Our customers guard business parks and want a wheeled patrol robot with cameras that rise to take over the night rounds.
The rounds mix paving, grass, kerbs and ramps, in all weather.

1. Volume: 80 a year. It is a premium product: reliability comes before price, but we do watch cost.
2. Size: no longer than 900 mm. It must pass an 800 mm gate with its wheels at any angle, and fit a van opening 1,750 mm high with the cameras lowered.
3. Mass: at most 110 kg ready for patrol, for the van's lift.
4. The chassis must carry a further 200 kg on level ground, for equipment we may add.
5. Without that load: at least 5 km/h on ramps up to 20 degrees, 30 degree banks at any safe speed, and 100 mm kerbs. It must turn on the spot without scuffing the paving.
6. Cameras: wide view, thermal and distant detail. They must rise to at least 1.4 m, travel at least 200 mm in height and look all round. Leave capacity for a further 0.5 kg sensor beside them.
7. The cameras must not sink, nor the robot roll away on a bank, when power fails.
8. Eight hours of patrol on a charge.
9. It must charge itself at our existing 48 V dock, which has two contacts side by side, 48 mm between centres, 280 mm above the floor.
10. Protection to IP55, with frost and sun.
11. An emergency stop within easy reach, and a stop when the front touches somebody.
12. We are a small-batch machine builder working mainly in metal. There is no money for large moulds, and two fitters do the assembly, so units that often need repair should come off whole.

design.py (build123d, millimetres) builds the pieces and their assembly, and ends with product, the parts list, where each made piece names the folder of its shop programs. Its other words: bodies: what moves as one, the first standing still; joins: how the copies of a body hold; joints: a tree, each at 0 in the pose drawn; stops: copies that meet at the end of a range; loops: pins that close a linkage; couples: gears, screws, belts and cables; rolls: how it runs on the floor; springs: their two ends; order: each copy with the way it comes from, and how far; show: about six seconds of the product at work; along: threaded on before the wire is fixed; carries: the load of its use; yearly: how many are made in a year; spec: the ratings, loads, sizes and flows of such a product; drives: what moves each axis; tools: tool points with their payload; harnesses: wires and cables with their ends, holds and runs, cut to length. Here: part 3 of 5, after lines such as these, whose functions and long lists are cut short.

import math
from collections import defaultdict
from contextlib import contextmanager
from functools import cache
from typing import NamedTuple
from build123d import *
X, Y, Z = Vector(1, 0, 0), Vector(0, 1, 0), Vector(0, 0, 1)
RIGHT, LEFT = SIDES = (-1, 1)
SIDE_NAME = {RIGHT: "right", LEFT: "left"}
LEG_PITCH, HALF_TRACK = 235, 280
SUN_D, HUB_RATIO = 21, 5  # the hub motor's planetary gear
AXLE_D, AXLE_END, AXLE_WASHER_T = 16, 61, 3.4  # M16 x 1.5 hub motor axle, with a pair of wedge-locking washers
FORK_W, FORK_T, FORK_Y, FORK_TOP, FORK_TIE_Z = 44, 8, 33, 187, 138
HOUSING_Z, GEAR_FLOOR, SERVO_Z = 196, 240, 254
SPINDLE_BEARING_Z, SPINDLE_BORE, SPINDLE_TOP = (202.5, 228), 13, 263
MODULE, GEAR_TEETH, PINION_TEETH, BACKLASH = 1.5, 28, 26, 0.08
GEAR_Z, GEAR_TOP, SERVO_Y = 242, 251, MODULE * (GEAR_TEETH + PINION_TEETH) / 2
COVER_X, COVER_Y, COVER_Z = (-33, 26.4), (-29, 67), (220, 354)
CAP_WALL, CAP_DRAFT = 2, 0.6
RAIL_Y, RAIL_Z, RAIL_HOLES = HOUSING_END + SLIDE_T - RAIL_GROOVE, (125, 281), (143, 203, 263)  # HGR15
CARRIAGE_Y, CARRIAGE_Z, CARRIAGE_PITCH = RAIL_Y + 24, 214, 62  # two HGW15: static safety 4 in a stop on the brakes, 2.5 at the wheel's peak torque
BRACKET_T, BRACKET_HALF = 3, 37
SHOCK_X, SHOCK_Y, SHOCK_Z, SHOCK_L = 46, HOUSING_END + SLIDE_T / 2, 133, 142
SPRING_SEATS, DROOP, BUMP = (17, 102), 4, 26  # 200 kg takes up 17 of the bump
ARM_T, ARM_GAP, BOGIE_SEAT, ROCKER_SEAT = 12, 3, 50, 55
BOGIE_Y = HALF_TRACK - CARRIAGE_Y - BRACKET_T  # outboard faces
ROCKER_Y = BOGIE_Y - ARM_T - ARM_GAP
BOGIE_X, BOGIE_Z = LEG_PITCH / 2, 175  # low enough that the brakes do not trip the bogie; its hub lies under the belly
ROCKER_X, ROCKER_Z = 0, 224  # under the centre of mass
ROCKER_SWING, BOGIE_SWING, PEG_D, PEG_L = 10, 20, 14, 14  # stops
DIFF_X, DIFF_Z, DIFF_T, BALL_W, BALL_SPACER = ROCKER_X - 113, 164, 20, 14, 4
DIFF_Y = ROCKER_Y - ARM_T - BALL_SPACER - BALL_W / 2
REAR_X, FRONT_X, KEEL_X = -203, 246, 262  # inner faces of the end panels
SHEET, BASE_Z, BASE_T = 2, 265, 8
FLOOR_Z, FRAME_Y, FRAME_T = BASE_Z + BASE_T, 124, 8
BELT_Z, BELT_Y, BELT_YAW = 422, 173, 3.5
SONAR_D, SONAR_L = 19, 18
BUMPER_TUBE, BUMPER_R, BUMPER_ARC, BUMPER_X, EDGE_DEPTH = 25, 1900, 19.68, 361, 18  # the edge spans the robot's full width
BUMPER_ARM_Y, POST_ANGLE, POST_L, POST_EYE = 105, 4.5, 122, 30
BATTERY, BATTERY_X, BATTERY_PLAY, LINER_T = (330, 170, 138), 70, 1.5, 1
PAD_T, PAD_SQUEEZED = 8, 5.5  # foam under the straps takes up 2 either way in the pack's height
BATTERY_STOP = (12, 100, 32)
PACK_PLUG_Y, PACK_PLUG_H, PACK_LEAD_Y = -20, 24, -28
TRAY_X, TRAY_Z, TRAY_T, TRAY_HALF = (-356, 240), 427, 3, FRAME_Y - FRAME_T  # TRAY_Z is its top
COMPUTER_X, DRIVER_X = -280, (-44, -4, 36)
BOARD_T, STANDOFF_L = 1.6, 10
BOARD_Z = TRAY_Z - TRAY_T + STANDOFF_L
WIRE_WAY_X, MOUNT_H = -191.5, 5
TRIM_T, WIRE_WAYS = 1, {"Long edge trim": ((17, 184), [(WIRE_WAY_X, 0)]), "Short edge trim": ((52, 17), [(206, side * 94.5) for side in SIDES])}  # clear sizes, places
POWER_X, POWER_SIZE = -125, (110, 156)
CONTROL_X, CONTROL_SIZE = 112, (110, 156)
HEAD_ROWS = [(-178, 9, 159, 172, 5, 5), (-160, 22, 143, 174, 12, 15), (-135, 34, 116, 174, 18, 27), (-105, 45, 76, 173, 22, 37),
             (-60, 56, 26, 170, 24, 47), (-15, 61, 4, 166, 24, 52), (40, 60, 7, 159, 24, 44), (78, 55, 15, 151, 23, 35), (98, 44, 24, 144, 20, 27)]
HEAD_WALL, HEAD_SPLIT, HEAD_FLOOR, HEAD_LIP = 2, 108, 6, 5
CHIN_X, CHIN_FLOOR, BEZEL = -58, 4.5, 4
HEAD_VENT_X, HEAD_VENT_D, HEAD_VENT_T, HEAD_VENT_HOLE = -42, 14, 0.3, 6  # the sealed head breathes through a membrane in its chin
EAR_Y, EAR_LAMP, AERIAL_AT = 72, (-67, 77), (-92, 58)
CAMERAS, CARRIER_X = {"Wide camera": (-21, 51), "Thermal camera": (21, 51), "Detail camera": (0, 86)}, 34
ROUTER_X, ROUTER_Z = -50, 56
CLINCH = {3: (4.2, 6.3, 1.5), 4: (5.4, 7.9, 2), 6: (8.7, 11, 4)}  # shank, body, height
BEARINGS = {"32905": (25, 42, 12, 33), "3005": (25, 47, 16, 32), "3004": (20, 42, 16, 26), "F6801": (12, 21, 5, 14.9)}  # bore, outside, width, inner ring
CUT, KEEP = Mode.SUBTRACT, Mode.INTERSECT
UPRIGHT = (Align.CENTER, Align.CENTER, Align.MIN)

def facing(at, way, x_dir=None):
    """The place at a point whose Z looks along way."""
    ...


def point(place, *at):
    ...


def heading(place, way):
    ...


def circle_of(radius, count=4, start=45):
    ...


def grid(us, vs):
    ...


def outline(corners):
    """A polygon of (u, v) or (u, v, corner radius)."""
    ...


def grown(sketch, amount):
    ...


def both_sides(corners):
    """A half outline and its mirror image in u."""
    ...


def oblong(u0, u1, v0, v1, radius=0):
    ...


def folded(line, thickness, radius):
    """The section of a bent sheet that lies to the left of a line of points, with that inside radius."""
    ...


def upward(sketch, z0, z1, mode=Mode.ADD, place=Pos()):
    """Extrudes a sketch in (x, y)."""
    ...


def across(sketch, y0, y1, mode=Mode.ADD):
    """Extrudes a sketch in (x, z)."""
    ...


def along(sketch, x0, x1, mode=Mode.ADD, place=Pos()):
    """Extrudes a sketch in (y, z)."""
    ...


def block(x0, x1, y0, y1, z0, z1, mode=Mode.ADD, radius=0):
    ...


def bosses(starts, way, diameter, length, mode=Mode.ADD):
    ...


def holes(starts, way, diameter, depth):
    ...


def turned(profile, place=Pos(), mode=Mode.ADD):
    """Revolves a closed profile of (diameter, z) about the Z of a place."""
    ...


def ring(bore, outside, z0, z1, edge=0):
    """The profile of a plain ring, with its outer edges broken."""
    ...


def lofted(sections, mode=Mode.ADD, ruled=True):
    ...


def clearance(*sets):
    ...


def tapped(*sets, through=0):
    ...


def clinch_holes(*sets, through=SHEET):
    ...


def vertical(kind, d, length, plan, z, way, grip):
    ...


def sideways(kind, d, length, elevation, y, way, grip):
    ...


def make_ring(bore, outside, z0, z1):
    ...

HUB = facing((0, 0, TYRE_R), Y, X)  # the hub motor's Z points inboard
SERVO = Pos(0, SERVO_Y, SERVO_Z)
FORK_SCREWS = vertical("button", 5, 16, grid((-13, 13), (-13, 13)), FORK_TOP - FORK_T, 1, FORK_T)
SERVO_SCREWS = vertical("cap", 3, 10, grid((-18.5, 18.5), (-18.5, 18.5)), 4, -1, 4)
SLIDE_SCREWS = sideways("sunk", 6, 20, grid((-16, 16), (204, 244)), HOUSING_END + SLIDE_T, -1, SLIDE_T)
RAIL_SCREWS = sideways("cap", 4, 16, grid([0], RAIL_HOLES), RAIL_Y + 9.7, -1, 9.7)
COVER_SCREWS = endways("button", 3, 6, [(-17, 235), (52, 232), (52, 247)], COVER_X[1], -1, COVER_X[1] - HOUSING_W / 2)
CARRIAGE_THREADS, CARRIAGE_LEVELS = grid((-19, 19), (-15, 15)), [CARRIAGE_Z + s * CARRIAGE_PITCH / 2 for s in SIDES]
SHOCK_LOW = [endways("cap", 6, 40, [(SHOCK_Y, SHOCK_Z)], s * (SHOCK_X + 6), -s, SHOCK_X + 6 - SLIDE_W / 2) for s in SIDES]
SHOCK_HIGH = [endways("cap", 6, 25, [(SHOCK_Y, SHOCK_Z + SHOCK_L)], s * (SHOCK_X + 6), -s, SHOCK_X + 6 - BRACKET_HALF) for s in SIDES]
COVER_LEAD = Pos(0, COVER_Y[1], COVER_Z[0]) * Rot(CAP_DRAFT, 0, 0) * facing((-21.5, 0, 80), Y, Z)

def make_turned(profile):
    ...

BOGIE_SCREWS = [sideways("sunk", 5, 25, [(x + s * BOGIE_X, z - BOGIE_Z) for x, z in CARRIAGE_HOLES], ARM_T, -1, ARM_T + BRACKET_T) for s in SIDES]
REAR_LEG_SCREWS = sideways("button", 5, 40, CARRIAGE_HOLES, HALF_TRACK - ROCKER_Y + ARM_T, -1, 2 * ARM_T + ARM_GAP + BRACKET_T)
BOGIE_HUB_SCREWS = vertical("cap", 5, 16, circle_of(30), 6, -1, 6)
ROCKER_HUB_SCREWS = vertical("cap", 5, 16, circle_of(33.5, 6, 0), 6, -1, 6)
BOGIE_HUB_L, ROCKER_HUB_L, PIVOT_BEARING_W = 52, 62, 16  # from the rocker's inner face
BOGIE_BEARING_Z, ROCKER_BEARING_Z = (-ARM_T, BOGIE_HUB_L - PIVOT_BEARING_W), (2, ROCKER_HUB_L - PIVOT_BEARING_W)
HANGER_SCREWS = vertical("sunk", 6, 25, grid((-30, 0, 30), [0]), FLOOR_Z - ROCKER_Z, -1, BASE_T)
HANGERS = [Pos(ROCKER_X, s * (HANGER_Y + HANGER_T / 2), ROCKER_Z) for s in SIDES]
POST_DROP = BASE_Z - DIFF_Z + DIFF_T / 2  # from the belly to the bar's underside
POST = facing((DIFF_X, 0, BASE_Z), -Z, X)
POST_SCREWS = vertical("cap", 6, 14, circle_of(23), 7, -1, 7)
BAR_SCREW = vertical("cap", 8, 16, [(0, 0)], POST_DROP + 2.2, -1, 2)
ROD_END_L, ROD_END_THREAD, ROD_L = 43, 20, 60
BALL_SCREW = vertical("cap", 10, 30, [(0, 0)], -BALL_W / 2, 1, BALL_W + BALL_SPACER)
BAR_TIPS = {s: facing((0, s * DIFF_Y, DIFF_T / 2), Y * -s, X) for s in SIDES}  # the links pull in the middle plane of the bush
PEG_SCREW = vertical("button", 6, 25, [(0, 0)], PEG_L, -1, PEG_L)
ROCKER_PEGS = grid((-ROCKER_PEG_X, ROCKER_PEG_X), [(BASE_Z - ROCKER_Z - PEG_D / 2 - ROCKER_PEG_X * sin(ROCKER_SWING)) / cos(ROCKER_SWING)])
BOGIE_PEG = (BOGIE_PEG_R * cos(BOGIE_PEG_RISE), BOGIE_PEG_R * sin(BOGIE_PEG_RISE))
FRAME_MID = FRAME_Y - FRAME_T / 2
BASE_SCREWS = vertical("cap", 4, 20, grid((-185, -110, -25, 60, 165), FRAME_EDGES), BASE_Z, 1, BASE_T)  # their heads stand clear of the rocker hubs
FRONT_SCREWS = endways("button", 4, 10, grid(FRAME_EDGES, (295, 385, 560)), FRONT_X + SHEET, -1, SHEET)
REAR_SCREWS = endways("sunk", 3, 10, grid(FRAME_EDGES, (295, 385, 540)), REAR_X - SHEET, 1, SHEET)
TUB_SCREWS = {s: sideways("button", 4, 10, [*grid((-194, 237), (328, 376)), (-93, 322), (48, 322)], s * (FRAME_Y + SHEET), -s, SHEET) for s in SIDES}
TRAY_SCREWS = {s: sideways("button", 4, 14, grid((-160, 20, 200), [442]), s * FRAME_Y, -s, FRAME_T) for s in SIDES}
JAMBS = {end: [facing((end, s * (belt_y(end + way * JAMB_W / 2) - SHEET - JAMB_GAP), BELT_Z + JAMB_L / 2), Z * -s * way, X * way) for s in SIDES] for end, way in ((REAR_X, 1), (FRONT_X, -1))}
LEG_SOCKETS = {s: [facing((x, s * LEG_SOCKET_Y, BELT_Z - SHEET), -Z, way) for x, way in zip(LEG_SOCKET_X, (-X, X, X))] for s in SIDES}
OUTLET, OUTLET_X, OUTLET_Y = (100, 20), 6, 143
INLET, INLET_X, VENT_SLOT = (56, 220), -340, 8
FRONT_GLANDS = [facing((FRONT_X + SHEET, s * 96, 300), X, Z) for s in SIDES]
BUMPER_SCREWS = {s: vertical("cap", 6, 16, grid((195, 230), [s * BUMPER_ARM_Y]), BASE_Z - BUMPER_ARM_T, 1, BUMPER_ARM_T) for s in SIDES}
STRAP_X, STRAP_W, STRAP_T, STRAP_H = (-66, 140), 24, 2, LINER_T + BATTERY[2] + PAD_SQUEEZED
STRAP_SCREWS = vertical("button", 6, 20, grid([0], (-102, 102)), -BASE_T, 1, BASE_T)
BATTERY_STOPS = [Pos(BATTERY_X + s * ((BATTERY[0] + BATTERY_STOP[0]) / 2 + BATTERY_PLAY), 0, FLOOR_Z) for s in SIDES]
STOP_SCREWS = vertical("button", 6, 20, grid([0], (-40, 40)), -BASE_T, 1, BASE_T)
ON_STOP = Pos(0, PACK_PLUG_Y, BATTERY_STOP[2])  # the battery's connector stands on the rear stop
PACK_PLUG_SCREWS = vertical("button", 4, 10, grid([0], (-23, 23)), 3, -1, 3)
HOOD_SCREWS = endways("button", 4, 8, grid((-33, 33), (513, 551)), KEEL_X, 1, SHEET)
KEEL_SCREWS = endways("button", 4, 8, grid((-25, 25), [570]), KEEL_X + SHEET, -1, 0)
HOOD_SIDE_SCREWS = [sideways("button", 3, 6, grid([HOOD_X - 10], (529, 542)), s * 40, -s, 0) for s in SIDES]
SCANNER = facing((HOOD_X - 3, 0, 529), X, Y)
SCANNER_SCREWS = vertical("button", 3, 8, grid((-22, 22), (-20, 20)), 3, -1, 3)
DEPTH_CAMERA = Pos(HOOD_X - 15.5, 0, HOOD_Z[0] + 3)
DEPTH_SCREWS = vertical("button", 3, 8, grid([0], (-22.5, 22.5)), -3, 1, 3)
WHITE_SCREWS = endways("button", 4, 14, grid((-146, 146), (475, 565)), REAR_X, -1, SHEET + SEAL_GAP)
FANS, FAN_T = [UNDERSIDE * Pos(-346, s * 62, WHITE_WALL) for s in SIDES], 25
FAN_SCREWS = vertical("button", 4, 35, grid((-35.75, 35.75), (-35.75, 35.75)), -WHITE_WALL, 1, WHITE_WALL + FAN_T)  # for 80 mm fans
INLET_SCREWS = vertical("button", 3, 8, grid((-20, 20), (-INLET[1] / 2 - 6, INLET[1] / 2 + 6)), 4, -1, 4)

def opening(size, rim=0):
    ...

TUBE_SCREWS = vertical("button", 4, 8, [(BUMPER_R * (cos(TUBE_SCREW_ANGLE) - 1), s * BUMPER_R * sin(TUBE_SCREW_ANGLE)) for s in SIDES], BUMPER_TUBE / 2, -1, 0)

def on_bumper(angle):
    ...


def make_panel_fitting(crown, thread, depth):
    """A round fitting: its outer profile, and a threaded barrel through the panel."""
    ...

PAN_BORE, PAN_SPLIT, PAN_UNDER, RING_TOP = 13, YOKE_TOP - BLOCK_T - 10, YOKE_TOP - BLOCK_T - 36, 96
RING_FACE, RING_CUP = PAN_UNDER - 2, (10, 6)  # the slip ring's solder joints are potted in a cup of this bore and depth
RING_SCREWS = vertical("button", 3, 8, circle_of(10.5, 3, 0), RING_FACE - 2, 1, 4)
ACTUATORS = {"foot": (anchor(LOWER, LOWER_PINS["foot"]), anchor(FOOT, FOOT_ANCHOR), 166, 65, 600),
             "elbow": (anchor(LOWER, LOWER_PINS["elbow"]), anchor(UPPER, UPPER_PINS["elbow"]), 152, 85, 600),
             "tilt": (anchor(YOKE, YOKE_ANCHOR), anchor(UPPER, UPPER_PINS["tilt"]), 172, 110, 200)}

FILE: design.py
def make_ring_cap():
    """Shuts the slip ring in against the pan servo, on a bed of sealant."""
    bore, mouth = RING_CUP[0], RING_FACE - RING_CUP[1]
    with BuildPart() as part:
        turned([(bore, mouth), (bore + 3, mouth), (bore + 3, RING_FACE - 2), (31.5, RING_FACE - 2), (31.5, PAN_UNDER - 0.2), (28.5, PAN_UNDER - 0.2), (28.5, RING_FACE), (bore, RING_FACE)])
        clearance(RING_SCREWS)
    return part.part


def make_ring_potting():
    return make_ring(5, RING_CUP[0], RING_FACE - RING_CUP[1], RING_FACE)


def make_slip_ring_rotor():
    return make_turned(ring(0, 7, PAN_SPLIT, RING_TOP, 0.5))


def make_rotor_bush():
    """Turns the slip ring's rotor, and lets it float; drawn unsqueezed."""
    return make_turned(ring(6.8, PAN_BORE + 0.3, RING_TOP - 7, RING_TOP - 1, 0.5))


# ---------------------------------------------------------------- head

HEAD_SCREWS = vertical("cap", 3, 14, circle_of(12.5), HEAD_FLOOR + SHEET, -1, HEAD_FLOOR + SHEET)
COWL_SCREWS = {s: sideways("button", 3, 8, [(13, HEAD_SPLIT + 8)], s * 57, -s, 3) for s in SIDES}
CAMERA_SCREWS = vertical("button", 3, 6, [(-12, 0), (12, 0)], -SHEET, 1, SHEET)
CAMERA_AT = {name: facing((CARRIER_X, y, z), X, Y) for name, (y, z) in CAMERAS.items()}
FACE_X = HEAD_ROWS[-1][0]
FACE_SEAM_X = FACE_X - 14
FACE_SCREWS = {s: sideways("button", 3, 4, grid([FACE_X - 7], (49, 74)), s * 46, -s, 0) for s in SIDES}  # they blank the fixings for a lens guard
FACE_BOSS_D, FACE_BOSS_DEPTH, FACE_SINK = 11, 7, 8
ROUTER = Pos(ROUTER_X, 0, ROUTER_Z)
ROUTER_SCREWS = vertical("tapping", 2.9, 9.5, [(12, -33), (12, 33)], 2, -1, 2)
HEAD_LAMPS = {s: facing((EAR_LAMP[0], s * EAR_Y, EAR_LAMP[1]), Y * s, X) for s in SIDES}
AERIALS = {s: Pos(AERIAL_AT[0], s * AERIAL_AT[1], HEAD_SPLIT - 1) for s in SIDES}
MICROPHONES = {s: facing((60, s * 25, 8), -Z, X) for s in SIDES}


@cache
def head_body(wall):
    sections = []
    for k, (x, half, bottom, top, low, high) in enumerate(HEAD_ROWS):
        floor = wall * (1.7 if x < -50 else 1)  # the tail rises steeply
        sections.append((Plane.YZ.offset(x + wall * ((k == 0) - (k == len(HEAD_ROWS) - 1))),
                         outline(both_sides([(half - wall, bottom + floor, low - wall), (half - wall, top - wall, high - wall)]))))
    with BuildPart() as part:
        lofted(sections, ruled=False)
    return part.part


def head_seam():
    """The inside of the head in plan, where shell and cowl meet."""
    rim = (head_body(HEAD_WALL) & Face.make_rect(500, 500, Plane.XY.offset(HEAD_SPLIT))).face().outer_wire()
    return outline([(p.X, p.Y) for p in rim.positions([k / 72 for k in range(72)])])

def make_head_shell():
    top = HEAD_SPLIT - 1
    ear = (outline([(-108, 52, 6), (-108, top, 6), (-36, top, 6), (-12, 40, 6), (-40, 20, 6)]),
           outline([(-102, 58, 6), (-102, top, 6), (-48, top, 6), (-34, 66, 6), (-62, 44, 6)]))
    ridge = (outline([(-46, 44, 6), (-46, top - 1, 6), (20, top - 1, 20), (56, 66, 6)]), outline([(-46, 68, 6), (-46, 99, 6), (10, 99, 20), (32, 74, 6)]))
    with BuildPart() as part:
        add(head_body(0))
        block(-200, 120, -80, 80, 0, HEAD_SPLIT, KEEP)
        with BuildPart(mode=CUT):  # the seam behind the face
            block(FACE_SEAM_X - 1, FACE_SEAM_X, -80, 80, 0, 170)
            add(head_body(0.6), mode=CUT)
        for side in SIDES:
            at = lambda *levels: [Plane.XZ.offset(-side * y) for y in levels]
            lofted(zip(at(22, EAR_Y), ear))
            lofted(zip(at(50, EAR_Y - 3), ridge))
            lofted(zip(at(25, EAR_Y - 3), [grown(face, -3) for face in ear]), CUT)
            lofted(zip(at(48, EAR_Y - 5), [grown(face, -3) for face in ridge]), CUT)
        block(CHIN_X, 0, -24, 24, 2, 40, radius=6)
        block(CHIN_X + 2.5, -26, -21.5, 21.5, CHIN_FLOOR, 41, CUT, 3.5)
        add(head_body(HEAD_WALL), mode=CUT)
        with BuildPart():  # the bezel round the face
            _, half, bottom, top, low, high = HEAD_ROWS[-1]
            face = outline(both_sides([(half, bottom, low), (half, top, high)]))
            along(grown(face, -0.5), FACE_X - 1, FACE_X + BEZEL)
            along(grown(face, -0.5 - BEZEL), FACE_X - 1, FACE_X + BEZEL, CUT)
            block(0, 120, -80, 80, 0, HEAD_SPLIT, KEEP)
        bosses([(0, 0, 0)], Z, 56, HEAD_FLOOR)
        block(-23, CARRIER_X + 4, -24, 24, 2, 10, radius=6)
        block(-20, CARRIER_X + 1, -21, 21, HEAD_FLOOR, 14, CUT)
        for side in SIDES:
            block(5, 21, side * 46, side * 60.3, HEAD_SPLIT - 10, HEAD_SPLIT - 1)
            block(5, 21, side * 46, side * 54, HEAD_SPLIT - 1, HEAD_SPLIT + 14)
            holes(COWL_SCREWS[side].at(3), Y * -side, 4, 8)
            with BuildPart():  # the bosses run out into the wall and shut the counterbores off from the inside
                bosses(FACE_SCREWS[side].at(FACE_BOSS_DEPTH), Y * side, FACE_BOSS_D, FACE_BOSS_DEPTH + FACE_SINK)
                add(head_body(HEAD_WALL / 2), mode=KEEP)
            holes(FACE_SCREWS[side].seats, Y * side, 6.5, FACE_SINK)
            holes(FACE_SCREWS[side].seats, Y * -side, 4, 6)
            holes([HEAD_LAMPS[side].position], Y * -side, 22.3, 4)
            holes([AERIALS[side].position], -Z, 6.5, 4)
            bosses([MICROPHONES[side].position], Z, 20, 10)
            holes([MICROPHONES[side].position], Z, 10, 12)
            holes([MICROPHONES[side].position], -Z, 19, 6)
        with BuildPart():  # a lip stands up inside the cowl
            seam = head_seam()
            upward(grown(seam, 0.6), HEAD_SPLIT - 2, HEAD_SPLIT - 0.3)
            upward(grown(seam, -0.9), HEAD_SPLIT - 2, HEAD_SPLIT + HEAD_LIP)
            upward(grown(seam, -2.4), HEAD_SPLIT - 2, HEAD_SPLIT + HEAD_LIP, CUT)
            block(FACE_X - 14, 120, -70, 70, 0, 170, CUT)  # the visor shelters the face
            block(5, 21, -70, 70, HEAD_SPLIT + 2, 170, CUT)  # clears the cowl's screw bosses
        posts = ROUTER_SCREWS.moved(ROUTER).at(2)
        with BuildPart():
            bosses(posts, -Z, 8, ROUTER_Z)
            add(head_body(HEAD_WALL / 2), mode=KEEP)
        holes(posts, -Z, 2.3, 10)
        for y, z in CAMERAS.values():
            holes([(FACE_X, y, z)], -X, 24, 4)
            holes([(FACE_X, y, z)], -X, 28.4, 1)
        holes([(0, 0, 0)], Z, 14, HEAD_FLOOR)
        holes([(HEAD_VENT_X, 0, 0)], Z, HEAD_VENT_HOLE, CHIN_FLOOR)
        clearance(HEAD_SCREWS)
    return part.part


def make_head_cowl():
    arch = lambda x, half, top, radius: (Plane.YZ.offset(x), outline([(-half, 90), (half, 90), (half, top, radius), (-half, top, radius)]))
    with BuildPart() as part:
        lofted([arch(48, 61, 158.5, 38), arch(120, 53, 150, 22)])  # visor
        lofted([arch(FACE_X - 8, 53.5, 149, 26), arch(121, 50, 147, 19)], CUT)
        across(outline([(48, 142), (102, HEAD_SPLIT + 2, 3), (112, HEAD_SPLIT + 6, 3), (120, 152), (48, 170)]), -70, 70, KEEP)
        add(head_body(0))
        add(head_body(HEAD_WALL), mode=CUT)
        block(-200, 130, -80, 80, -10, HEAD_SPLIT, CUT)
        for side in SIDES:
            bosses(COWL_SCREWS[side].at(3), Y * side, 11, 5.5)
            holes(COWL_SCREWS[side].seats, Y * side, 7, 6)
            clearance(COWL_SCREWS[side])
    return part.part


def make_camera_carrier():
    with BuildPart() as part:
        across(folded([(-18, HEAD_FLOOR), (CARRIER_X, HEAD_FLOOR), (CARRIER_X, 40)], SHEET, SHEET), -20, 20)
        along(outline([(-40, 34, 4), (40, 34, 4), (40, 68, 4), (20, 102, 4), (-20, 102, 4), (-40, 68, 4)]), CARRIER_X - SHEET, CARRIER_X)
        holes([(0, 0, HEAD_FLOOR)], Z, 14, SHEET)
        holes([place.position for place in CAMERA_AT.values()], -X, 15, SHEET)
        clearance(HEAD_SCREWS, *[CAMERA_SCREWS.moved(place) for place in CAMERA_AT.values()])
    return part.part


def make_camera(depth, lens):
    with BuildPart() as part:
        block(-16, 16, -16, 16, 0, depth, radius=3)
        turned([(0, depth), (lens - 6, depth), (lens - 6, 46), (lens, 48), (lens, 60), (lens - 3, 60), (lens - 5, 58), (0, 59)])
        tapped(CAMERA_SCREWS)
    return part.part


def make_wide_camera():
    return make_camera(36, 20)


def make_thermal_camera():
    return make_camera(42, 24)


def make_detail_camera():
    return make_camera(26, 26)


def make_window():
    return make_turned(ring(0, 28, 0, 1.5))


def make_thermal_window():
    return make_window()


def make_head_vent():
    return make_turned(ring(0, HEAD_VENT_D, 0, HEAD_VENT_T))


def make_head_lamp():
    return make_panel_fitting([(46, 0), (45, 5), (30, 12, 12), (0, 13)], 22, 14)


def make_microphone():
    return make_panel_fitting([(18, 0), (17, 12, 4), (0, 12)], 9.9, 10)


def make_antenna():
    with BuildPart() as part:
        turned([(0, -9), (6.35, -9), (6.35, 0), (14, 0), (14, 8), (0, 8)])  # 1/4-36 bulkhead
        turned([(0, 0), (13, 0), (13, 50), (9, 148, 3), (0, 148)], Pos(0, 0, 6) * Rot(0, 4.5, 0))
    return part.part


# ---------------------------------------------------------------- electrical units

# Size of the case, and where its screws stand
UNITS = {"Contactor": ((48, 48, 54), grid((-31, 31), [0])), "Converter": ((70, 100, 42), grid([0], (-57, 57))),
         "Wheel driver": ((31, 150, 97), grid([0], (-82, 82))), "Computer": ((120, 200, 80), grid((-67, 67), (-80, 80))),
         "Safety relay": ((24, 96, 56), grid([0], (-55, 55))), "Inertial unit": ((22, 34, 18), grid([0], (-24, 24)))}
DAMPER_T = 5
ON_FLOOR = [("Contactor", Pos(-150, -72, FLOOR_Z)), ("Converter", Pos(-150, 44, FLOOR_Z))]
ON_TRAY = [*[("Wheel driver", Pos(x, 0, TRAY_Z)) for x in DRIVER_X], ("Safety relay", Pos(192, 0, TRAY_Z)),
           *[("Inertial unit", Pos(224, s * 42, TRAY_Z)) for s in SIDES], ("Computer", Pos(COMPUTER_X, 0, TRAY_Z + DAMPER_T))]
# Plug families: width of one pin, width added to that of all the pins, thickness, depth in the socket
PLUGS = {"pluggable 5.08": (5.1, 0, 15, 8), "pluggable 3.81": (3.81, 0.8, 11, 6), "JST PH": (2, 1.8, 4.5, 4.5), "JST XH": (2.5, 2.3, 5.7, 5),
         "JST GH": (1.25, 1.2, 4.2, 3), "Micro-Fit 2x4": (0, 12.9, 6.9, 6),
         "RJ45": (0, 11.7, 6.5, 13), "USB-A": (0, 12, 4.5, 12), "USB-C": (0, 8.3, 2.5, 6.5), "U.FL": (0, 3, 3, 0.8)}
# Sockets: plug, mouth, way out, way along the pins
PORTS = {
    "Contactor": {"coil": ("JST XH 4", (12, 0, 54), Z, Y)},
    "Converter": {"in": ("pluggable 5.08 2", (-10, -22, 42), Z, Y), "out": ("pluggable 5.08 6", (-10, 28, 42), Z, Y)},
    "Wheel driver": {"supply": ("pluggable 5.08 2", (0, 0, 97), Z, Y), "bus": ("JST PH 5", (0, 45, 97), Z, Y),
                     **{f"{SIDE_NAME[s]} motor": ("pluggable 5.08 3", (0, s * 75, 80), Y * s, Z) for s in SIDES},
                     **{f"{SIDE_NAME[s]} sensors": ("JST PH 10", (0, s * 75, 52), Y * s, Z) for s in SIDES}},
    "Computer": {name: (plug, (60, y, z), X, Y) for name, plug, y, z in (
        ("supply", "pluggable 3.81 2", -86, 66), ("serial", "JST GH 3", -68, 66), ("usb 1", "USB-A", -44, 68), ("usb 2", "USB-A", -20, 68),
        ("lan 1", "RJ45", 8, 66), ("lan 2", "RJ45", 34, 66), ("audio", "JST XH 4", 82, 66))},
    "Safety relay": {name: (f"pluggable 3.81 {pins}", (0, y, 56), Z, Y) for name, pins, y in (("edge", 2, -38), ("coil", 3, -17), ("stop", 4, 6), ("supply", 6, 33))},
    "Inertial unit": {"bus": ("JST GH 4", (0, 0, 18), Z, Y)},
    "Steering servo": {"bus": ("Micro-Fit 2x4", (0, -21, 62), -Y, X)},
    "Sonar": {"echo": ("JST PH 3", (0, 0, -SONAR_L), -Z, Y)},
    "Scanner": {"usb": ("USB-C", (0, 2, -22), -Z, X)},
    "Depth camera": {"usb": ("USB-C", (-12.5, 0, 14), -X, Y)},
    "Router": {name: (plug, (x, y, 14), Z, Y) for name, plug, x, y in (
        ("Wide camera", "JST GH 7", 20, -18), ("Detail camera", "JST GH 7", 20, 0), ("Thermal camera", "JST GH 7", 20, 18), ("uplink", "JST PH 7", 6, 0),
        ("audio", "JST GH 4", -7, 0), ("lamps", "JST GH 4", -20, 0), ("right aerial", "U.FL", -20, -20), ("left aerial", "U.FL", -20, 20))},
}
CAN, ETHERNET = ["CANH", "CANL"], ["TXP", "TXN", "RXP", "RXN"]
AXLES = ("rear", "middle", "front")
NECK_CAN, NECK_DRIVES = [f"NECK_{net}" for net in CAN], (*ACTUATORS, "pan")
SENSED = ("DRIVES", "DOCK", "SOCKET")
SCREEN = "SHIELD"  # the drain wires; both boards tie this net to the frame at their mounting holes
LINK = [*CAN, SCREEN, "GND", "RESET", "RUN", "ENABLE", "PRECHARGE", *[f"{rail}_SENSE" for rail in SENSED]]


def sonar_nets(*numbers):
    return [net for k in numbers for net in ("+5V", "GND", f"ECHO{k}")]


def ethernet(unit):
    return [f"{unit.upper()}_{net}" for net in ETHERNET]


def leg_bus(side, k):
    """The chassis bus goes into each leg and out again: back along the right side, and forward along the left."""
    passed = 3 + k if side == LEFT else 2 - k
    return [f"{net}{n or ''}" for n in (passed, passed + 1) for net in CAN]


# Sockets of the two boards, J1 first: plug, x, y, turn, nets from pin 1
HEADERS = {
    "Power board": {
        "battery": ("XT90", -25, -42, 90, ["GND", "PACK"]), "contactor": ("XT90", 5, -38, 0, ["+48V", "DRIVES"]),
        "converter": ("XT30", -5, 22, 180, ["GND", "CONVERTER"]), "socket": ("XT30", -41, 23, 270, ["GND", "SOCKET"]), "dock": ("XT60", -41, 65, 270, ["GND", "DOCK"]),
        "pack switch": ("PH", -44, -52, 0, ["ON_A", "ON_B", *CAN]), "buttons": ("PH", -40, -65, 0, ["ON_A", "ON_B", "RESET", "GND"]),
        "link": ("PH", 41, -55, 0, LINK),
        **{f"{axle} supply": ("XT30", 40, 20 * k - 20, 90, ["GND", axle.upper()]) for k, axle in enumerate(AXLES)},
        **{f"{axle} bus": ("PH", 44, 38 + 10 * k, 0, [*CAN, "GND", "RUN", "ENABLE"]) for k, axle in enumerate(AXLES)},
        **{f"{word} {axle}": ("Micro-Fit", 18 * k - 6, s * 70, 0, [f"STEER_{word.upper()}", "GND", *leg_bus(s, k), SCREEN]) for s, word in SIDE_NAME.items() for k, axle in enumerate(AXLES)}},
    "Controller board": {
        "supply": ("VH", -33, -68, 0, ["+12V", "GND", "GND", "GND", "+24V", "+24V"]), "computer": ("VH", -15, -68, 0, ["COMPUTER", "GND"]),
        "serial": ("PH", -5, -61, 0, ["TXD", "RXD", "GND"]), "link": ("PH", 8, -70, 0, [*LINK, "CONTACTOR"]),
        "safety": ("VH", 45, -38, 90, ["RELAY", "GND", "WATCHDOG", "NECK", "RESET", "DELAYED"]),
        "neck": ("XH", -48, -20.25, 90, [SCREEN, *[net for name in NECK_DRIVES for net in (name.upper(), "GND")], *NECK_CAN]),
        "head": ("PH", -46, 16, 90, ["HEAD", "GND", *ethernet("head"), SCREEN]), "head data": ("PH", -36, 18, 90, ethernet("head")),
        "lidar": ("PH", -46, 38, 90, ["LIDAR", "GND", *ethernet("lidar")]), "lidar data": ("PH", -36, 40, 90, ethernet("lidar")),
        "rear sonars": ("PH", -29, 70, 0, sonar_nets(9, 10, 11, 12)), "fans": ("XH", -6, 70, 0, 2 * ["COOLING", "FANS"]),
        "air": ("PH", 8, 70, 0, ["+5V", "GND", "AIR_TX", "AIR_RX"]), "gnss": ("PH", 32, 0, 90, ["+5V", "GND", "GNSS_TX", "GNSS_RX"]),
        **{f"{word} {name}": header for s, word in SIDE_NAME.items() for name, header in {
            "sonars": ("PH", 33, s * 70, 0, sonar_nets(*range(1 + 3 * (s > 0), 4 + 3 * (s > 0)))), "bumper": ("PH", 46, s * 58, 90, sonar_nets(7 + (s > 0))),
            "lamp": ("XH", 14, s * 56, 0, ["LAMPS", f"FLASH_{word.upper()}"]), "spot": ("XH", 30, s * 56, 0, ["LAMPS", "SPOTS"]),
            "inertial": ("PH", 46, s * 16, 90, ["+5V", "GND", *CAN])}.items()}},
}
BOARD_HOLES = {size: grid((5 - size[0] / 2, size[0] / 2 - 5), (5 - size[1] / 2, 0, size[1] / 2 - 5)) for size in (POWER_SIZE, CONTROL_SIZE)}
BOARDS = {"Power board": (Pos(POWER_X, 0, BOARD_Z), POWER_SIZE), "Controller board": (Pos(CONTROL_X, 0, BOARD_Z), CONTROL_SIZE)}


def sockets(unit):
    for plug, at, out, row in PORTS[unit].values():
        family, pins = (plug, 0) if plug in PLUGS else plug.rsplit(" ", 1)
        pitch, extra, thick, deep = PLUGS[family]
        with Locations(facing(at, -out, row)):
            Box(pitch * int(pins) + extra + 0.4, thick + 0.4, deep + 0.2, align=UPRIGHT, mode=CUT)
            if family.startswith("pluggable"):
                with Locations((0, 0, 2)), GridLocations(pitch, 0, int(pins), 1):
                    Box(1, 1, deep, align=UPRIGHT)


def unit_screws(name):
    return vertical("button", 4, 14, UNITS[name][1], 3, -1, 3 + DAMPER_T) if name == "Computer" else vertical("button", 4, 10, UNITS[name][1], 3, -1, 3)


def make_unit(name):
    (length, width, height), feet = UNITS[name]
    with BuildPart() as part:
        block(-length / 2, length / 2, -width / 2, width / 2, 0, height, radius=2)
        with Locations(*feet):
            Box(15, 15, 3, align=UPRIGHT)
        if name == "Computer":
            with Locations((-8, 0, height)), GridLocations(0, 10, 1, 19):
                Box(length - 16, 6, 24, mode=CUT)
        clearance(unit_screws(name))
        sockets(name)
    return part.part


def pack_plug_nose(play=0):
    return oblong(-15 - play, 15 + play, 4 - play, PACK_PLUG_H - 4 + play, 3)


def make_battery():
    half = BATTERY[0] / 2
    with BuildPart() as part:
        along(oblong(-BATTERY[1] / 2, BATTERY[1] / 2, 0, BATTERY[2], 5), -half, half)
        along(pack_plug_nose(0.2), -half, 15 - half, CUT, ON_STOP * Pos(0, 0, -LINER_T))
        along(oblong(-45, 45, 90, 115, 8), half - 20, half, CUT)  # grip
        turned(ring(30, 32, 0, 2), facing((half, 0, 60), -X), CUT)  # cap of the main fuse
    return part.part


def make_battery_connector():
    half = BATTERY_STOP[0] / 2
    with BuildPart() as part:
        along(pack_plug_nose(), half, half + 14)
        chamfer(part.edges().group_by(Axis.X)[-1], 2)
        block(-half, half, -18, 18, 0, PACK_PLUG_H)
        block(-half, half, -29, 29, 0, 3, radius=2)
        clearance(PACK_PLUG_SCREWS)
    return part.part


def make_battery_liner():
    """The pack slides on it."""
    x, y = BATTERY[0] / 2, BATTERY[1] / 2 - 3
    with BuildPart() as part:
        block(-x, x, -y, y, 0, LINER_T, radius=5)
    return part.part


def make_battery_stop():
    thick, wide, high = BATTERY_STOP
    with BuildPart() as part:
        along(oblong(-wide / 2, wide / 2, 0, high, 1), -thick / 2, thick / 2)
        tapped(STOP_SCREWS, PACK_PLUG_SCREWS.moved(ON_STOP))
    return part.part


def make_battery_strap():
    half = BATTERY[1] / 2 + BATTERY_PLAY
    with BuildPart() as part:
        along(folded([(-114, 0), (-half, 0), (-half, STRAP_H), (half, STRAP_H), (half, 0), (114, 0)], STRAP_T, 4), -STRAP_W / 2, STRAP_W / 2)
        clinch_holes(STRAP_SCREWS, through=STRAP_T)
    return part.part


def make_strap_pad():
    """Drawn unsqueezed."""
    half = BATTERY[1] / 2 - 5
    with BuildPart() as part:
        block(-STRAP_W / 2, STRAP_W / 2, -half, half, STRAP_H - PAD_T, STRAP_H)
    return part.part


def wire_way(size, grow):
    x, y = size[0] / 2 + grow, size[1] / 2 + grow
    return oblong(-x, x, -y, y, 6 + grow)


def make_edge_trim(name):
    size = WIRE_WAYS[name][0]
    with BuildPart() as part:
        upward(wire_way(size, TRIM_T), -TRAY_T, 0)
        for z in (-TRAY_T - TRIM_T, 0):
            upward(wire_way(size, TRIM_T + 3), z, z + TRIM_T)
        upward(wire_way(size, 0), -TRAY_T - TRIM_T, TRIM_T, CUT)
    return part.part


def make_tray():
    under = TRAY_Z - TRAY_T
    with BuildPart() as part:
        along(folded([(-TRAY_HALF, under + 26), (-TRAY_HALF, under), (TRAY_HALF, under), (TRAY_HALF, under + 26)], TRAY_T, 3), *TRAY_X)
        for size, places in WIRE_WAYS.values():
            for x, y in places:
                upward(wire_way(size, TRIM_T), under, TRAY_Z, CUT, Pos(x, y, 0))
        for place, size in BOARDS.values():
            holes([(place.position.X + x, y, under) for x, y in BOARD_HOLES[size]], Z, CLINCH[3][0], TRAY_T)
        clinch_holes(*TRAY_SCREWS.values(), *[unit_screws(name).moved(place) for name, place in ON_TRAY], through=TRAY_T)
    return part.part


def make_board(size):
    with BuildPart() as part:
        block(-size[0] / 2, size[0] / 2, -size[1] / 2, size[1] / 2, 0, BOARD_T)
        holes([(x, y, 0) for x, y in BOARD_HOLES[size]], Z, 3.2, BOARD_T)
    return part.part


def make_power_board():
    return make_board(POWER_SIZE)


def make_controller_board():
    return make_board(CONTROL_SIZE)


def make_tie_mount():
    with BuildPart() as part:
        block(-7, 7, -7, 7, 0, 1.5, radius=1.5)
        block(-4, 4, -3, 3, 0, MOUNT_H)
        block(-2.2, 2.2, -3, 3, 1.5, 3.5, CUT)
    return part.part


def make_damper():
    return make_ring(4.5, 14, 0, DAMPER_T)


def make_router():
    with BuildPart() as part:
        block(-27, 27, -27, 27, 0, 14, radius=3)
        block(6, 18, -38, 38, 0, 2, radius=3)
        clearance(ROUTER_SCREWS)
        sockets("Router")
    return part.part


def make_speaker():
    return make_turned([(0, 9), (14, 9), (42, 1), (42, 0), (50, 0), (50, 4), (28, 16), (28, 26), (0, 26)])


def make_fan():
    with BuildPart() as part:
        block(-40, 40, -40, 40, 0, FAN_T, radius=4)
        turned(ring(32, 77, 0, FAN_T), mode=CUT)
        with Locations((0, 0, FAN_T / 2)), PolarLocations(26.5, 7):
            Box(24.6, 1.2, 18, rotation=(35, 0, 0))
        clearance(FAN_SCREWS)
    return part.part


def filter_grille(size, rim):
    """A frame with bars; the mat that it holds is left out."""
    upward(opening(size, rim), 0, 4)
    upward(opening(size), 0, 4, CUT)
    with GridLocations(10, 0, round(size[0] / 10) - 1, 1):
        Box(1.2, size[1] + 1, 4, align=UPRIGHT)


def make_inlet_filter():
    with BuildPart() as part:
        filter_grille(INLET, 11)
        clearance(INLET_SCREWS)
    return part.part


def make_outlet_filter():
    with BuildPart() as part:
        filter_grille(OUTLET, 4)
    return part.part


# ---------------------------------------------------------------- assembly, in the fitter's order

PLACES, BODIES, JOINS, BENCHES = defaultdict(list), defaultdict(list, frame=[]), [], [[]]
JOINTS, STOPS, LOOPS, COUPLES, SPRINGS, DRIVES = [], [], [], [], [], []


def copy_of(piece, place, body="frame"):
    PLACES[piece].append(place)
    BODIES[body].append(f"{piece}-{len(PLACES[piece])}")
    return BODIES[body][-1]


def put(copies, way=None, travel=60):
    BENCHES[-1].append({"put": list(copies)} | ({"from": way, "travel": travel} if way is not None else {}))


def by_way_of(*moves):
    """Further moves, outward, of what was put last."""
    step = BENCHES[-1][-1]
    step["path"] = [step.pop("from") * step.pop("travel"), *moves]


def fit(piece, place, way=None, travel=60, body="frame", **joins):
    """Puts one copy, which comes from a way in its own frame; press="Hub-1" and the like join it."""
    name = copy_of(piece, place, body)
    put([name], None if way is None else heading(place, way), travel)
    JOINS.extend([name, other, how] for how, other in joins.items())
    return name


@contextmanager
def aside(group, way, travel=150):
    """What is fitted within is built on a bench, and then brought along a way."""
    BENCHES.append([])
    yield
    steps = BENCHES.pop()
    BENCHES[-1].append({"group": group, "steps": steps})
    put(["@" + group], way, travel)


def screw_name(kind, d, length):
    return f"{kind.capitalize()} screw {'' if kind == 'tapping' else 'M'}{d}x{length}"


SCREWS_USED = set()


def fasten(screws, place=Pos(), body="frame"):
    s = screws.moved(place)
    SCREWS_USED.add(s[:3])
    put([copy_of(screw_name(*s[:3]), facing(p, -s.way), body) for p in s.seats], -s.way, s.length + 3)


def press_nuts(screws, sheet, body="frame", through=SHEET):
    nuts = [copy_of(f"Clinch nut M{screws.d}", facing(p, screws.way), body) for p in screws.at(screws.grip + through)]
    put(nuts, screws.way, 4)
    JOINS.extend([nut, sheet, "press"] for nut in nuts)


def set_inserts(screws, shell, body="frame"):
    inserts = [copy_of(f"Insert M{screws.d}", facing(p, -screws.way), body) for p in screws.at(screws.grip)]
    put(inserts, -screws.way, 10)
    JOINS.extend([insert, shell, "press"] for insert in inserts)  # knurled, and melted in


def bearing(size, place, way, housing, outer_body, inner_body, travel=40):
    outer, inner = copy_of(f"Bearing {size} outer", place, outer_body), copy_of(f"Bearing {size} inner", place, inner_body)
    put([outer, inner], heading(place, way), travel)
    JOINS.append([outer, housing, "press"])
    return inner


def through_panel(piece, place, thread, panel, body="frame", travel=40):
    name = fit(piece, place, Z, 50, body)
    fit(f"Panel nut {thread}", place * Pos(0, 0, -panel) * Rot(180, 0, 0), Z, travel, body)
    return name


MOUNTS, GLANDS = defaultdict(list), {}


def stick_mounts(group, on, places, travel=30, body="frame"):
    """Tie mounts: Z leaves the face, and the bundle runs along X."""
    MOUNTS[group] += [fit("Tie mount", place, Z, travel, body, glue=on) for place in places]


def joint(name, kind, on, at, axis, **more):
    JOINTS.append({"name": name, "type": kind, "on": on, "moves": more.pop("moves", name), "at": at, "axis": axis, **more})


def drive(name, by, rated, peak, speed, brake=False):
    DRIVES.append({"joint": name, "by": by, "rated": rated, "peak": peak, "speed": speed, "brake": brake})


LEGS = {}
LEG_X = dict(zip(AXLES, (-LEG_PITCH, 0, LEG_PITCH)))


def build_leg(side, which, arm, screws):
    name = f"{SIDE_NAME[side]} {which}"
    leg = Pos(LEG_X[which], side * HALF_TRACK, 0) * Rot(0, 0, 90 + 90 * side)
    slide, fork, pinion, wheel, rotor = (f"{name} {word}" for word in ("leg", "fork", "pinion", "wheel", "rotor"))
    outboard, hub, servo = Y * side, leg * HUB, leg * SERVO
    with aside(f"{name} bracket", outboard, 60):
        bracket = fit("Shock bracket", leg, body=arm)
        for s in SHOCK_HIGH:
            press_nuts(s.moved(leg), bracket, arm, BRACKET_T)
    with aside(f"{name} unit", outboard, 80):
        housing = fit("Steering housing", leg, body=slide)
        bearing("32905", leg * Pos(0, 0, SPINDLE_BEARING_Z[0]), -Z, housing, slide, fork)
        fit("Shaft seal", leg * Pos(0, 0, HOUSING_Z), -Z, 20, slide, press=housing)
        spindle = fit("Steering spindle", leg, -Z, 80, fork)
        fit("Bearing spacer", leg * Pos(0, 0, SPINDLE_BEARING_Z[0] + BEARINGS["32905"][2]), Z, 50, fork)
        bearing("32905", leg * Pos(0, 0, SPINDLE_BEARING_Z[1]), Z, housing, slide, fork)
        gear = fit("Spindle gear", leg * Pos(0, 0, GEAR_Z), Z, 40, fork)
        fit("Locknut M20", leg * Pos(0, 0, GEAR_TOP), Z, 20, fork)
        bush = fit("Lead bush", leg * Pos(0, 0, SPINDLE_TOP), Z, 20, fork, press=spindle)
        with aside(f"{name} servo", Z, 40):
            case, shaft = copy_of("Steering servo", servo, slide), copy_of("Servo shaft", servo, pinion)
            put([case, shaft])
            small = fit("Servo pinion", leg * Pos(0, SERVO_Y, GEAR_Z), -Z, 20, pinion, glue=shaft)  # the key drives; the glue is retaining compound
        fasten(SERVO_SCREWS, servo, slide)
        bent = fit("Wheel fork", leg, -Z, 30, fork)
        fasten(FORK_SCREWS, leg, fork)
        still = [copy_of(p, hub, fork) for p in ("Hub axle", "Hub stator", "Hub sensor board", "Hub planets")]
        magnets = copy_of("Hub magnets", hub, rotor)
        turning = [copy_of(p, hub, wheel) for p in ("Hub shell", "Hub cover", "Hub outer bearing", "Hub inner bearing", "Tyre")]
        put([*still, magnets, *turning], outboard, 70)
        fit("Axle washer", hub * Pos(0, 0, FORK_Y + FORK_T), Z, 25, fork)
        fit("Axle nut", hub * Pos(0, 0, FORK_Y + FORK_T + AXLE_WASHER_T), Z, 20, fork)  # 70 Nm
        fit("Slide plate", leg, Y, 30, slide)
        fasten(SLIDE_SCREWS, leg, slide)
        fit("Guide rail", leg, Y, 30, slide)
        fasten(RAIL_SCREWS, leg, slide)
        for level in CARRIAGE_LEVELS:
            fit("Guide carriage", leg * Pos(0, 0, level), Z, 170, arm)
        fit("Cover gasket", leg, (-X - Y).normalized(), 20, slide, glue=housing)
        gasket = fit("Notch gasket", leg, (Z - X).normalized(), 20, slide, glue=housing)
        with aside(f"{name} cover", Z, 130):
            fit("Steering cover", leg, body=slide)
            gland = through_panel("Wide gland", leg * COVER_LEAD, "M12", CAP_WALL, slide, 20)
            by_way_of(X * -side * 15, Z * -100)
        fasten(COVER_SCREWS, leg, slide)
    fasten(screws(leg), body=arm)
    for s, low, high in zip(SIDES, SHOCK_LOW, SHOCK_HIGH):
        shock = leg * Pos(s * SHOCK_X, SHOCK_Y, SHOCK_Z) * Rot(0, 0, 90 - 90 * s)
        rod, tube, spring = copy_of("Shock rod", shock, slide), copy_of("Shock body", shock, arm), copy_of("Shock spring", shock * Pos(0, 0, SPRING_SEATS[0]), arm)
        put([rod, tube, spring], heading(shock, X), 12)
        fasten(low, leg, slide)
        fasten(high, leg, arm)
        SPRINGS.append({"copy": spring, "from": [arm, point(shock, 0, 0, SPRING_SEATS[1])], "to": [slide, point(shock, 0, 0, SPRING_SEATS[0])]})
    joint(f"{name} spring", "slide", arm, point(leg, 0, RAIL_Y + 8, CARRIAGE_Z), Z, moves=slide, range=[-DROOP, BUMP])
    STOPS.extend({"joint": f"{name} spring", "at": end, "between": [rod, tube]} for end in (-DROOP, BUMP))
    joint(f"{name} steering", "hinge", slide, point(leg, 0, 0, COVER_Z[0]), Z, moves=fork, range=[-90, 90])
    joint(pinion, "hinge", slide, servo.position, Z)
    joint(wheel, "hinge", fork, hub.position, Y)
    joint(rotor, "hinge", fork, hub.position, Y)
    COUPLES.append({"follows": rotor, "drive": wheel, "ratio": -HUB_RATIO, "between": [magnets, turning[0]], "unit": True})
    COUPLES.append({"follows": pinion, "drive": f"{name} steering", "ratio": -GEAR_TEETH / PINION_TEETH, "between": [small, gear]})
    drive(f"{name} steering", [case, shaft], 15, 25, 90)
    drive(wheel, [still[1], magnets], 20, 40, 1140, True)  # on 30 degrees the downhill pair may carry all 460 N: 19 Nm each, against brakes of 20
    LEGS[side, which] = dict(name=name, place=leg, axle=still[0], tyre=turning[-1], servo=case, fork=bent, bush=bush, gasket=gasket, gland=gland)


def stop_peg(at, inboard, body):
    peg = fit("Stop peg", facing(at, inboard), Z, 20, body)
    fasten(PEG_SCREW, facing(at, inboard), body)
    return peg

def build_side(side):
    rocker, bogie, link = (f"{SIDE_NAME[side]} {word}" for word in ("rocker", "bogie", "link"))
    outboard = Y * side
    inner_face = side * (ROCKER_Y - ARM_T)
    hub = facing((ROCKER_X, inner_face, ROCKER_Z), -outboard, X)
    pivot = facing((BOGIE_X, inner_face, BOGIE_Z), -outboard, X)
    pin = pivot * Pos(0, 0, -ARM_T - ARM_GAP)
    fit("Thrust ring", hub * Pos(0, 0, ROCKER_HUB_L), -Z, 90)
    with aside(rocker, outboard):
        nose = fit("Rocker arm", Pos(ROCKER_X, min(inner_face, side * ROCKER_Y), ROCKER_Z), body=rocker)
        for (x, z), end in zip(ROCKER_PEGS, (ROCKER_SWING, -ROCKER_SWING)):
            STOPS.append({"joint": rocker, "at": end, "between": [stop_peg((ROCKER_X + x, inner_face, ROCKER_Z + z), -outboard, rocker), "Base plate-1"]})
        shell = fit("Rocker hub", hub, Z, 30, rocker)
        fasten(ROCKER_HUB_SCREWS, hub, rocker)
        bearing("3005", hub * Pos(0, 0, ROCKER_BEARING_Z[1]), Z, shell, rocker, "frame")
        fit("Rocker sleeve", hub * Pos(0, 0, ROCKER_BEARING_Z[0] + PIVOT_BEARING_W), -Z)
        bearing("3005", hub * Pos(0, 0, ROCKER_BEARING_Z[0]), -Z, shell, rocker, "frame")
        shell = fit("Bogie hub", pivot, Z, 30, rocker)
        fasten(BOGIE_HUB_SCREWS, pivot, rocker)
        bearing("3004", pivot * Pos(0, 0, BOGIE_BEARING_Z[1]), Z, shell, rocker, bogie)
        fit("Bogie sleeve", pivot * Pos(0, 0, BOGIE_BEARING_Z[0] + PIVOT_BEARING_W), -Z, 60, bogie)
        bearing("3004", pivot * Pos(0, 0, BOGIE_BEARING_Z[0]), -Z, shell, rocker, bogie)
        fit("Leg packer", Pos(-LEG_PITCH, min(side * ROCKER_Y, side * BOGIE_Y), CARRIAGE_Z), outboard, 30, rocker)
        build_leg(side, "rear", rocker, REAR_LEG_SCREWS.moved)
    fit("Locknut M25", hub * Pos(0, 0, ROCKER_BEARING_Z[0]) * Rot(180, 0, 0), Z, 30)
    with aside(bogie, outboard):
        arm = Pos(BOGIE_X, side * BOGIE_Y, BOGIE_Z) * Rot(0, 0, 90 + 90 * side)
        fit("Bogie arm", arm, body=bogie)
        peg = stop_peg((BOGIE_X + BOGIE_PEG[0], side * (BOGIE_Y - ARM_T), BOGIE_Z + BOGIE_PEG[1]), -outboard, bogie)
        STOPS.extend({"joint": bogie, "at": s * BOGIE_SWING, "between": [peg, nose]} for s in SIDES)
        fit("Bogie pin", pin, Z, 40, bogie)
        fit("Locknut M20", pin * Pos(0, 0, -ARM_T) * Rot(180, 0, 0), Z, 20, bogie)
        for which, screws in zip(("middle", "front"), BOGIE_SCREWS[::-side]):
            build_leg(side, which, bogie, lambda leg: screws.moved(arm))
    fit("Locknut M20", pivot * Pos(0, 0, BOGIE_HUB_L), Z, 20, bogie)
    for place in LEG_SOCKETS[side]:
        fit("Leg plug", place, Z, 15)
    crank = facing((ROCKER_X, side * DIFF_Y, DIFF_Z), outboard, -X)
    tip = Pos(DIFF_X, 0, BASE_Z - POST_DROP) * BAR_TIPS[side]
    with aside(link, -Z, 40):
        fit("Link rod", facing(((ROCKER_X + DIFF_X + ROD_L) / 2, side * DIFF_Y, DIFF_Z), X), body=link)
        for place, body in ((crank, rocker), (tip, "differential")):
            fit("Jam nut", place * facing((ROD_END_L, 0, 0), X), -Z, 30, link)
            put([copy_of("Rod end", place, link), copy_of("Rod end ball", place, body)], heading(place, -X), 30)
    for place, body in ((crank, rocker), (tip, "differential")):
        fit("Ball spacer", place * Pos(0, 0, BALL_W / 2), heading(place.inverse(), -Z), 30, body)
        fasten(BALL_SCREW, place, body)
    joint(rocker, "hinge", "frame", hub.position, Y, range=[-ROCKER_SWING, ROCKER_SWING], holds_by="load")  # the ground sets both
    joint(bogie, "hinge", rocker, arm.position, Y, range=[-BOGIE_SWING, BOGIE_SWING], holds_by="load")
    joint(link, "ball", rocker, crank.position, X, range=[-20, 20])
    LOOPS.append({"between": [link, "differential"], "type": "ball", "at": tip.position, "axis": Z})


def stick_jambs(end, panel):
    for place in JAMBS[end]:
        fit("Jamb seal", place, -Y, 20, glue=fit("Jamb", place, X, 20, glue=panel))


def build_chassis():
    base = fit("Base plate", Pos())
    with aside("cross axle", -Z, 40):
        fit("Cross axle", facing((ROCKER_X, 0, ROCKER_Z), Y))
        for side, place in zip(SIDES, HANGERS):
            fit("Axle hanger", place, Y * side, 100)
    for place in HANGERS:
        fasten(HANGER_SCREWS, place)
    fit("Differential post", POST, Z, 30)
    fasten(POST_SCREWS, POST)
    level = Pos(DIFF_X, 0, BASE_Z - POST_DROP)
    with aside("differential", -Z, 30):
        fit("Bar bush", level, Z, 20, "differential", press=fit("Differential bar", level, body="differential"))
    fit("Bar washer", POST * Pos(0, 0, POST_DROP + 0.2), Z, 20)
    fasten(BAR_SCREW, POST)
    joint("differential", "hinge", "frame", level.position, Z, range=[-5.5, 5.5])  # the rockers' stops end its swing
    for side in SIDES:
        frame = fit("Side frame", Pos(0, (side - 1) * FRAME_MID, 0), Z, 30)
        stick_mounts(f"{SIDE_NAME[side]} frame", frame, [facing((FRONT_X - 10, side * TRAY_HALF, 365), Y * -side, Z)])
    fasten(BASE_SCREWS)
    for name, place in ON_FLOOR:
        fit(name, place, Z, 320)
        fasten(unit_screws(name), place)
    fit("Battery liner", Pos(BATTERY_X, 0, FLOOR_Z), Z, 320, glue=base)
    rear_stop, front_stop = BATTERY_STOPS
    fit("Battery stop", rear_stop, Z, 320)
    fasten(STOP_SCREWS, rear_stop)
    fit("Battery connector", rear_stop * ON_STOP, Z, 320)
    fasten(PACK_PLUG_SCREWS, rear_stop * ON_STOP)
    fit("Battery", Pos(BATTERY_X, 0, FLOOR_Z + LINER_T), X, 360)  # its poles stay dead until the power button is on
    fit("Battery stop", front_stop, X, 40)
    fasten(STOP_SCREWS, front_stop)
    for which, x in zip(("rear", "front"), STRAP_X):
        place = Pos(x, 0, FLOOR_Z)
        with aside(f"{which} strap", Z, 320):
            strap = fit("Battery strap", place)
            press_nuts(STRAP_SCREWS.moved(place), strap, through=STRAP_T)
            fit("Strap pad", place, -Z, 150, glue=strap)
        fasten(STRAP_SCREWS, place)
    with aside("rear wall", -X, 30):
        wall = fit("Rear wall", Pos())
        stick_jambs(REAR_X, wall)
        stick_mounts("battery", wall, [facing((REAR_X, PACK_LEAD_Y, 354), X, Z)])
    fasten(REAR_SCREWS)
    fit("Housing seal", Pos(), -X, 30, glue=wall)
    put([copy_of("Seal spacer", facing(at, -X)) for at in WHITE_SCREWS.at(SHEET)], -X, 30)
    with aside("tray", X, 620):
        tray = fit("Tray", Pos())
        for piece, (_, places) in WIRE_WAYS.items():
            for x, y in places:
                fit(piece, Pos(x, y, TRAY_Z), Z, 30, snap=tray)
        for screws in (*TRAY_SCREWS.values(), *[unit_screws(name).moved(place) for name, place in ON_TRAY]):
            press_nuts(screws, tray, through=TRAY_T)
        stick_mounts("right tray", tray, [Pos(x, -102, TRAY_Z) for x in (-145, -45, 40, 150)])
        stick_mounts("left tray", tray, [Pos(x, 102, TRAY_Z) for x in (-145, -45, 40)])
        for name, (place, size) in BOARDS.items():
            posts = [copy_of("Standoff", place * Pos(x, y, -STANDOFF_L)) for x, y in BOARD_HOLES[size]]
            put(posts, -Z, 15)
            JOINS.extend([post, tray, "press"] for post in posts)
            fit(name, place, Z, 40)
            fasten(vertical("button", 3, 6, BOARD_HOLES[size], BOARD_T, -1, BOARD_T), place)
    for screws in TRAY_SCREWS.values():
        fasten(screws)
    put([copy_of("Damper", Pos(COMPUTER_X + x, y, TRAY_Z)) for x, y in UNITS["Computer"][1]], Z, 30)
    for name, place in ON_TRAY:
        fit(name, place, Z, 50)
        fasten(unit_screws(name), place)
    for side in SIDES:
        with aside(f"{SIDE_NAME[side]} tub side", Y * side, 40):
            tub = fit(f"Tub side {SIDE_NAME[side]}", Pos())
            fit("Outlet filter", facing((OUTLET_X, side * OUTLET_Y, BELT_Z - SHEET), -Z, X), Z, 20, glue=tub)
            for place in LEG_SOCKETS[side]:
                through_panel("Leg socket", place, "M20", SHEET)
        fasten(TUB_SCREWS[side])
    with aside("front", X, 40):
        panel = fit("Front panel", Pos())
        stick_jambs(FRONT_X, panel)
        press_nuts(KEEL_SCREWS, panel)
        fasten(KEEL_SCREWS)
        for place in FRONT_GLANDS:
            through_panel("Small gland", place, "M12", SHEET)
        with aside("sensor hood", X, 40):
            hood = fit("Sensor hood", Pos())
            set_inserts(HOOD_SCREWS, hood)
            for screws in HOOD_SIDE_SCREWS:
                set_inserts(screws, hood)
                fasten(screws)
            fit("Hood pane", Pos(), X, 20, glue=hood)
            fit("Depth camera", DEPTH_CAMERA, -X, 70)
            fasten(DEPTH_SCREWS, DEPTH_CAMERA)
            fit("Scanner", SCANNER, -Z, 110)
            fasten(SCANNER_SCREWS, SCANNER)
        fasten(HOOD_SCREWS)
    fasten(FRONT_SCREWS)
    with aside("bumper", -Z, 60):
        tube = fit("Bumper tube", on_bumper(0))
        for side in SIDES:  # MIG fillet welds
            fit("Bumper arm", Pos(0, side * BUMPER_ARM_Y, 0), -Z, 30, weld=tube)
        posts = [fit("Bumper post", bumper_post(side), -Z, 30, weld=tube) for side in SIDES]
        for side, post in zip(SIDES, posts):
            fit("Front sonar", bumper_post(side) * facing((BUMPER_TUBE / 2, 0, POST_EYE - POST_L), X, Y), Z, 30, glue=post)
            fit("Tube plug", on_bumper(side * BUMPER_ARC / 2) * facing((0, 0, 0), Y * side, X), Z, 20, press=tube)  # held by its ribs
            fit("Tube plug", bumper_post(side), Z, 30, press=post)
        fit("Safety edge", on_bumper(0), X, 30, glue=tube)
        fasten(TUBE_SCREWS, on_bumper(0))
    for screws in BUMPER_SCREWS.values():
        fasten(screws)


def bumper_post(side):
    return on_bumper(side * POST_ANGLE) * Pos(-BUMPER_TUBE, 0, 0)
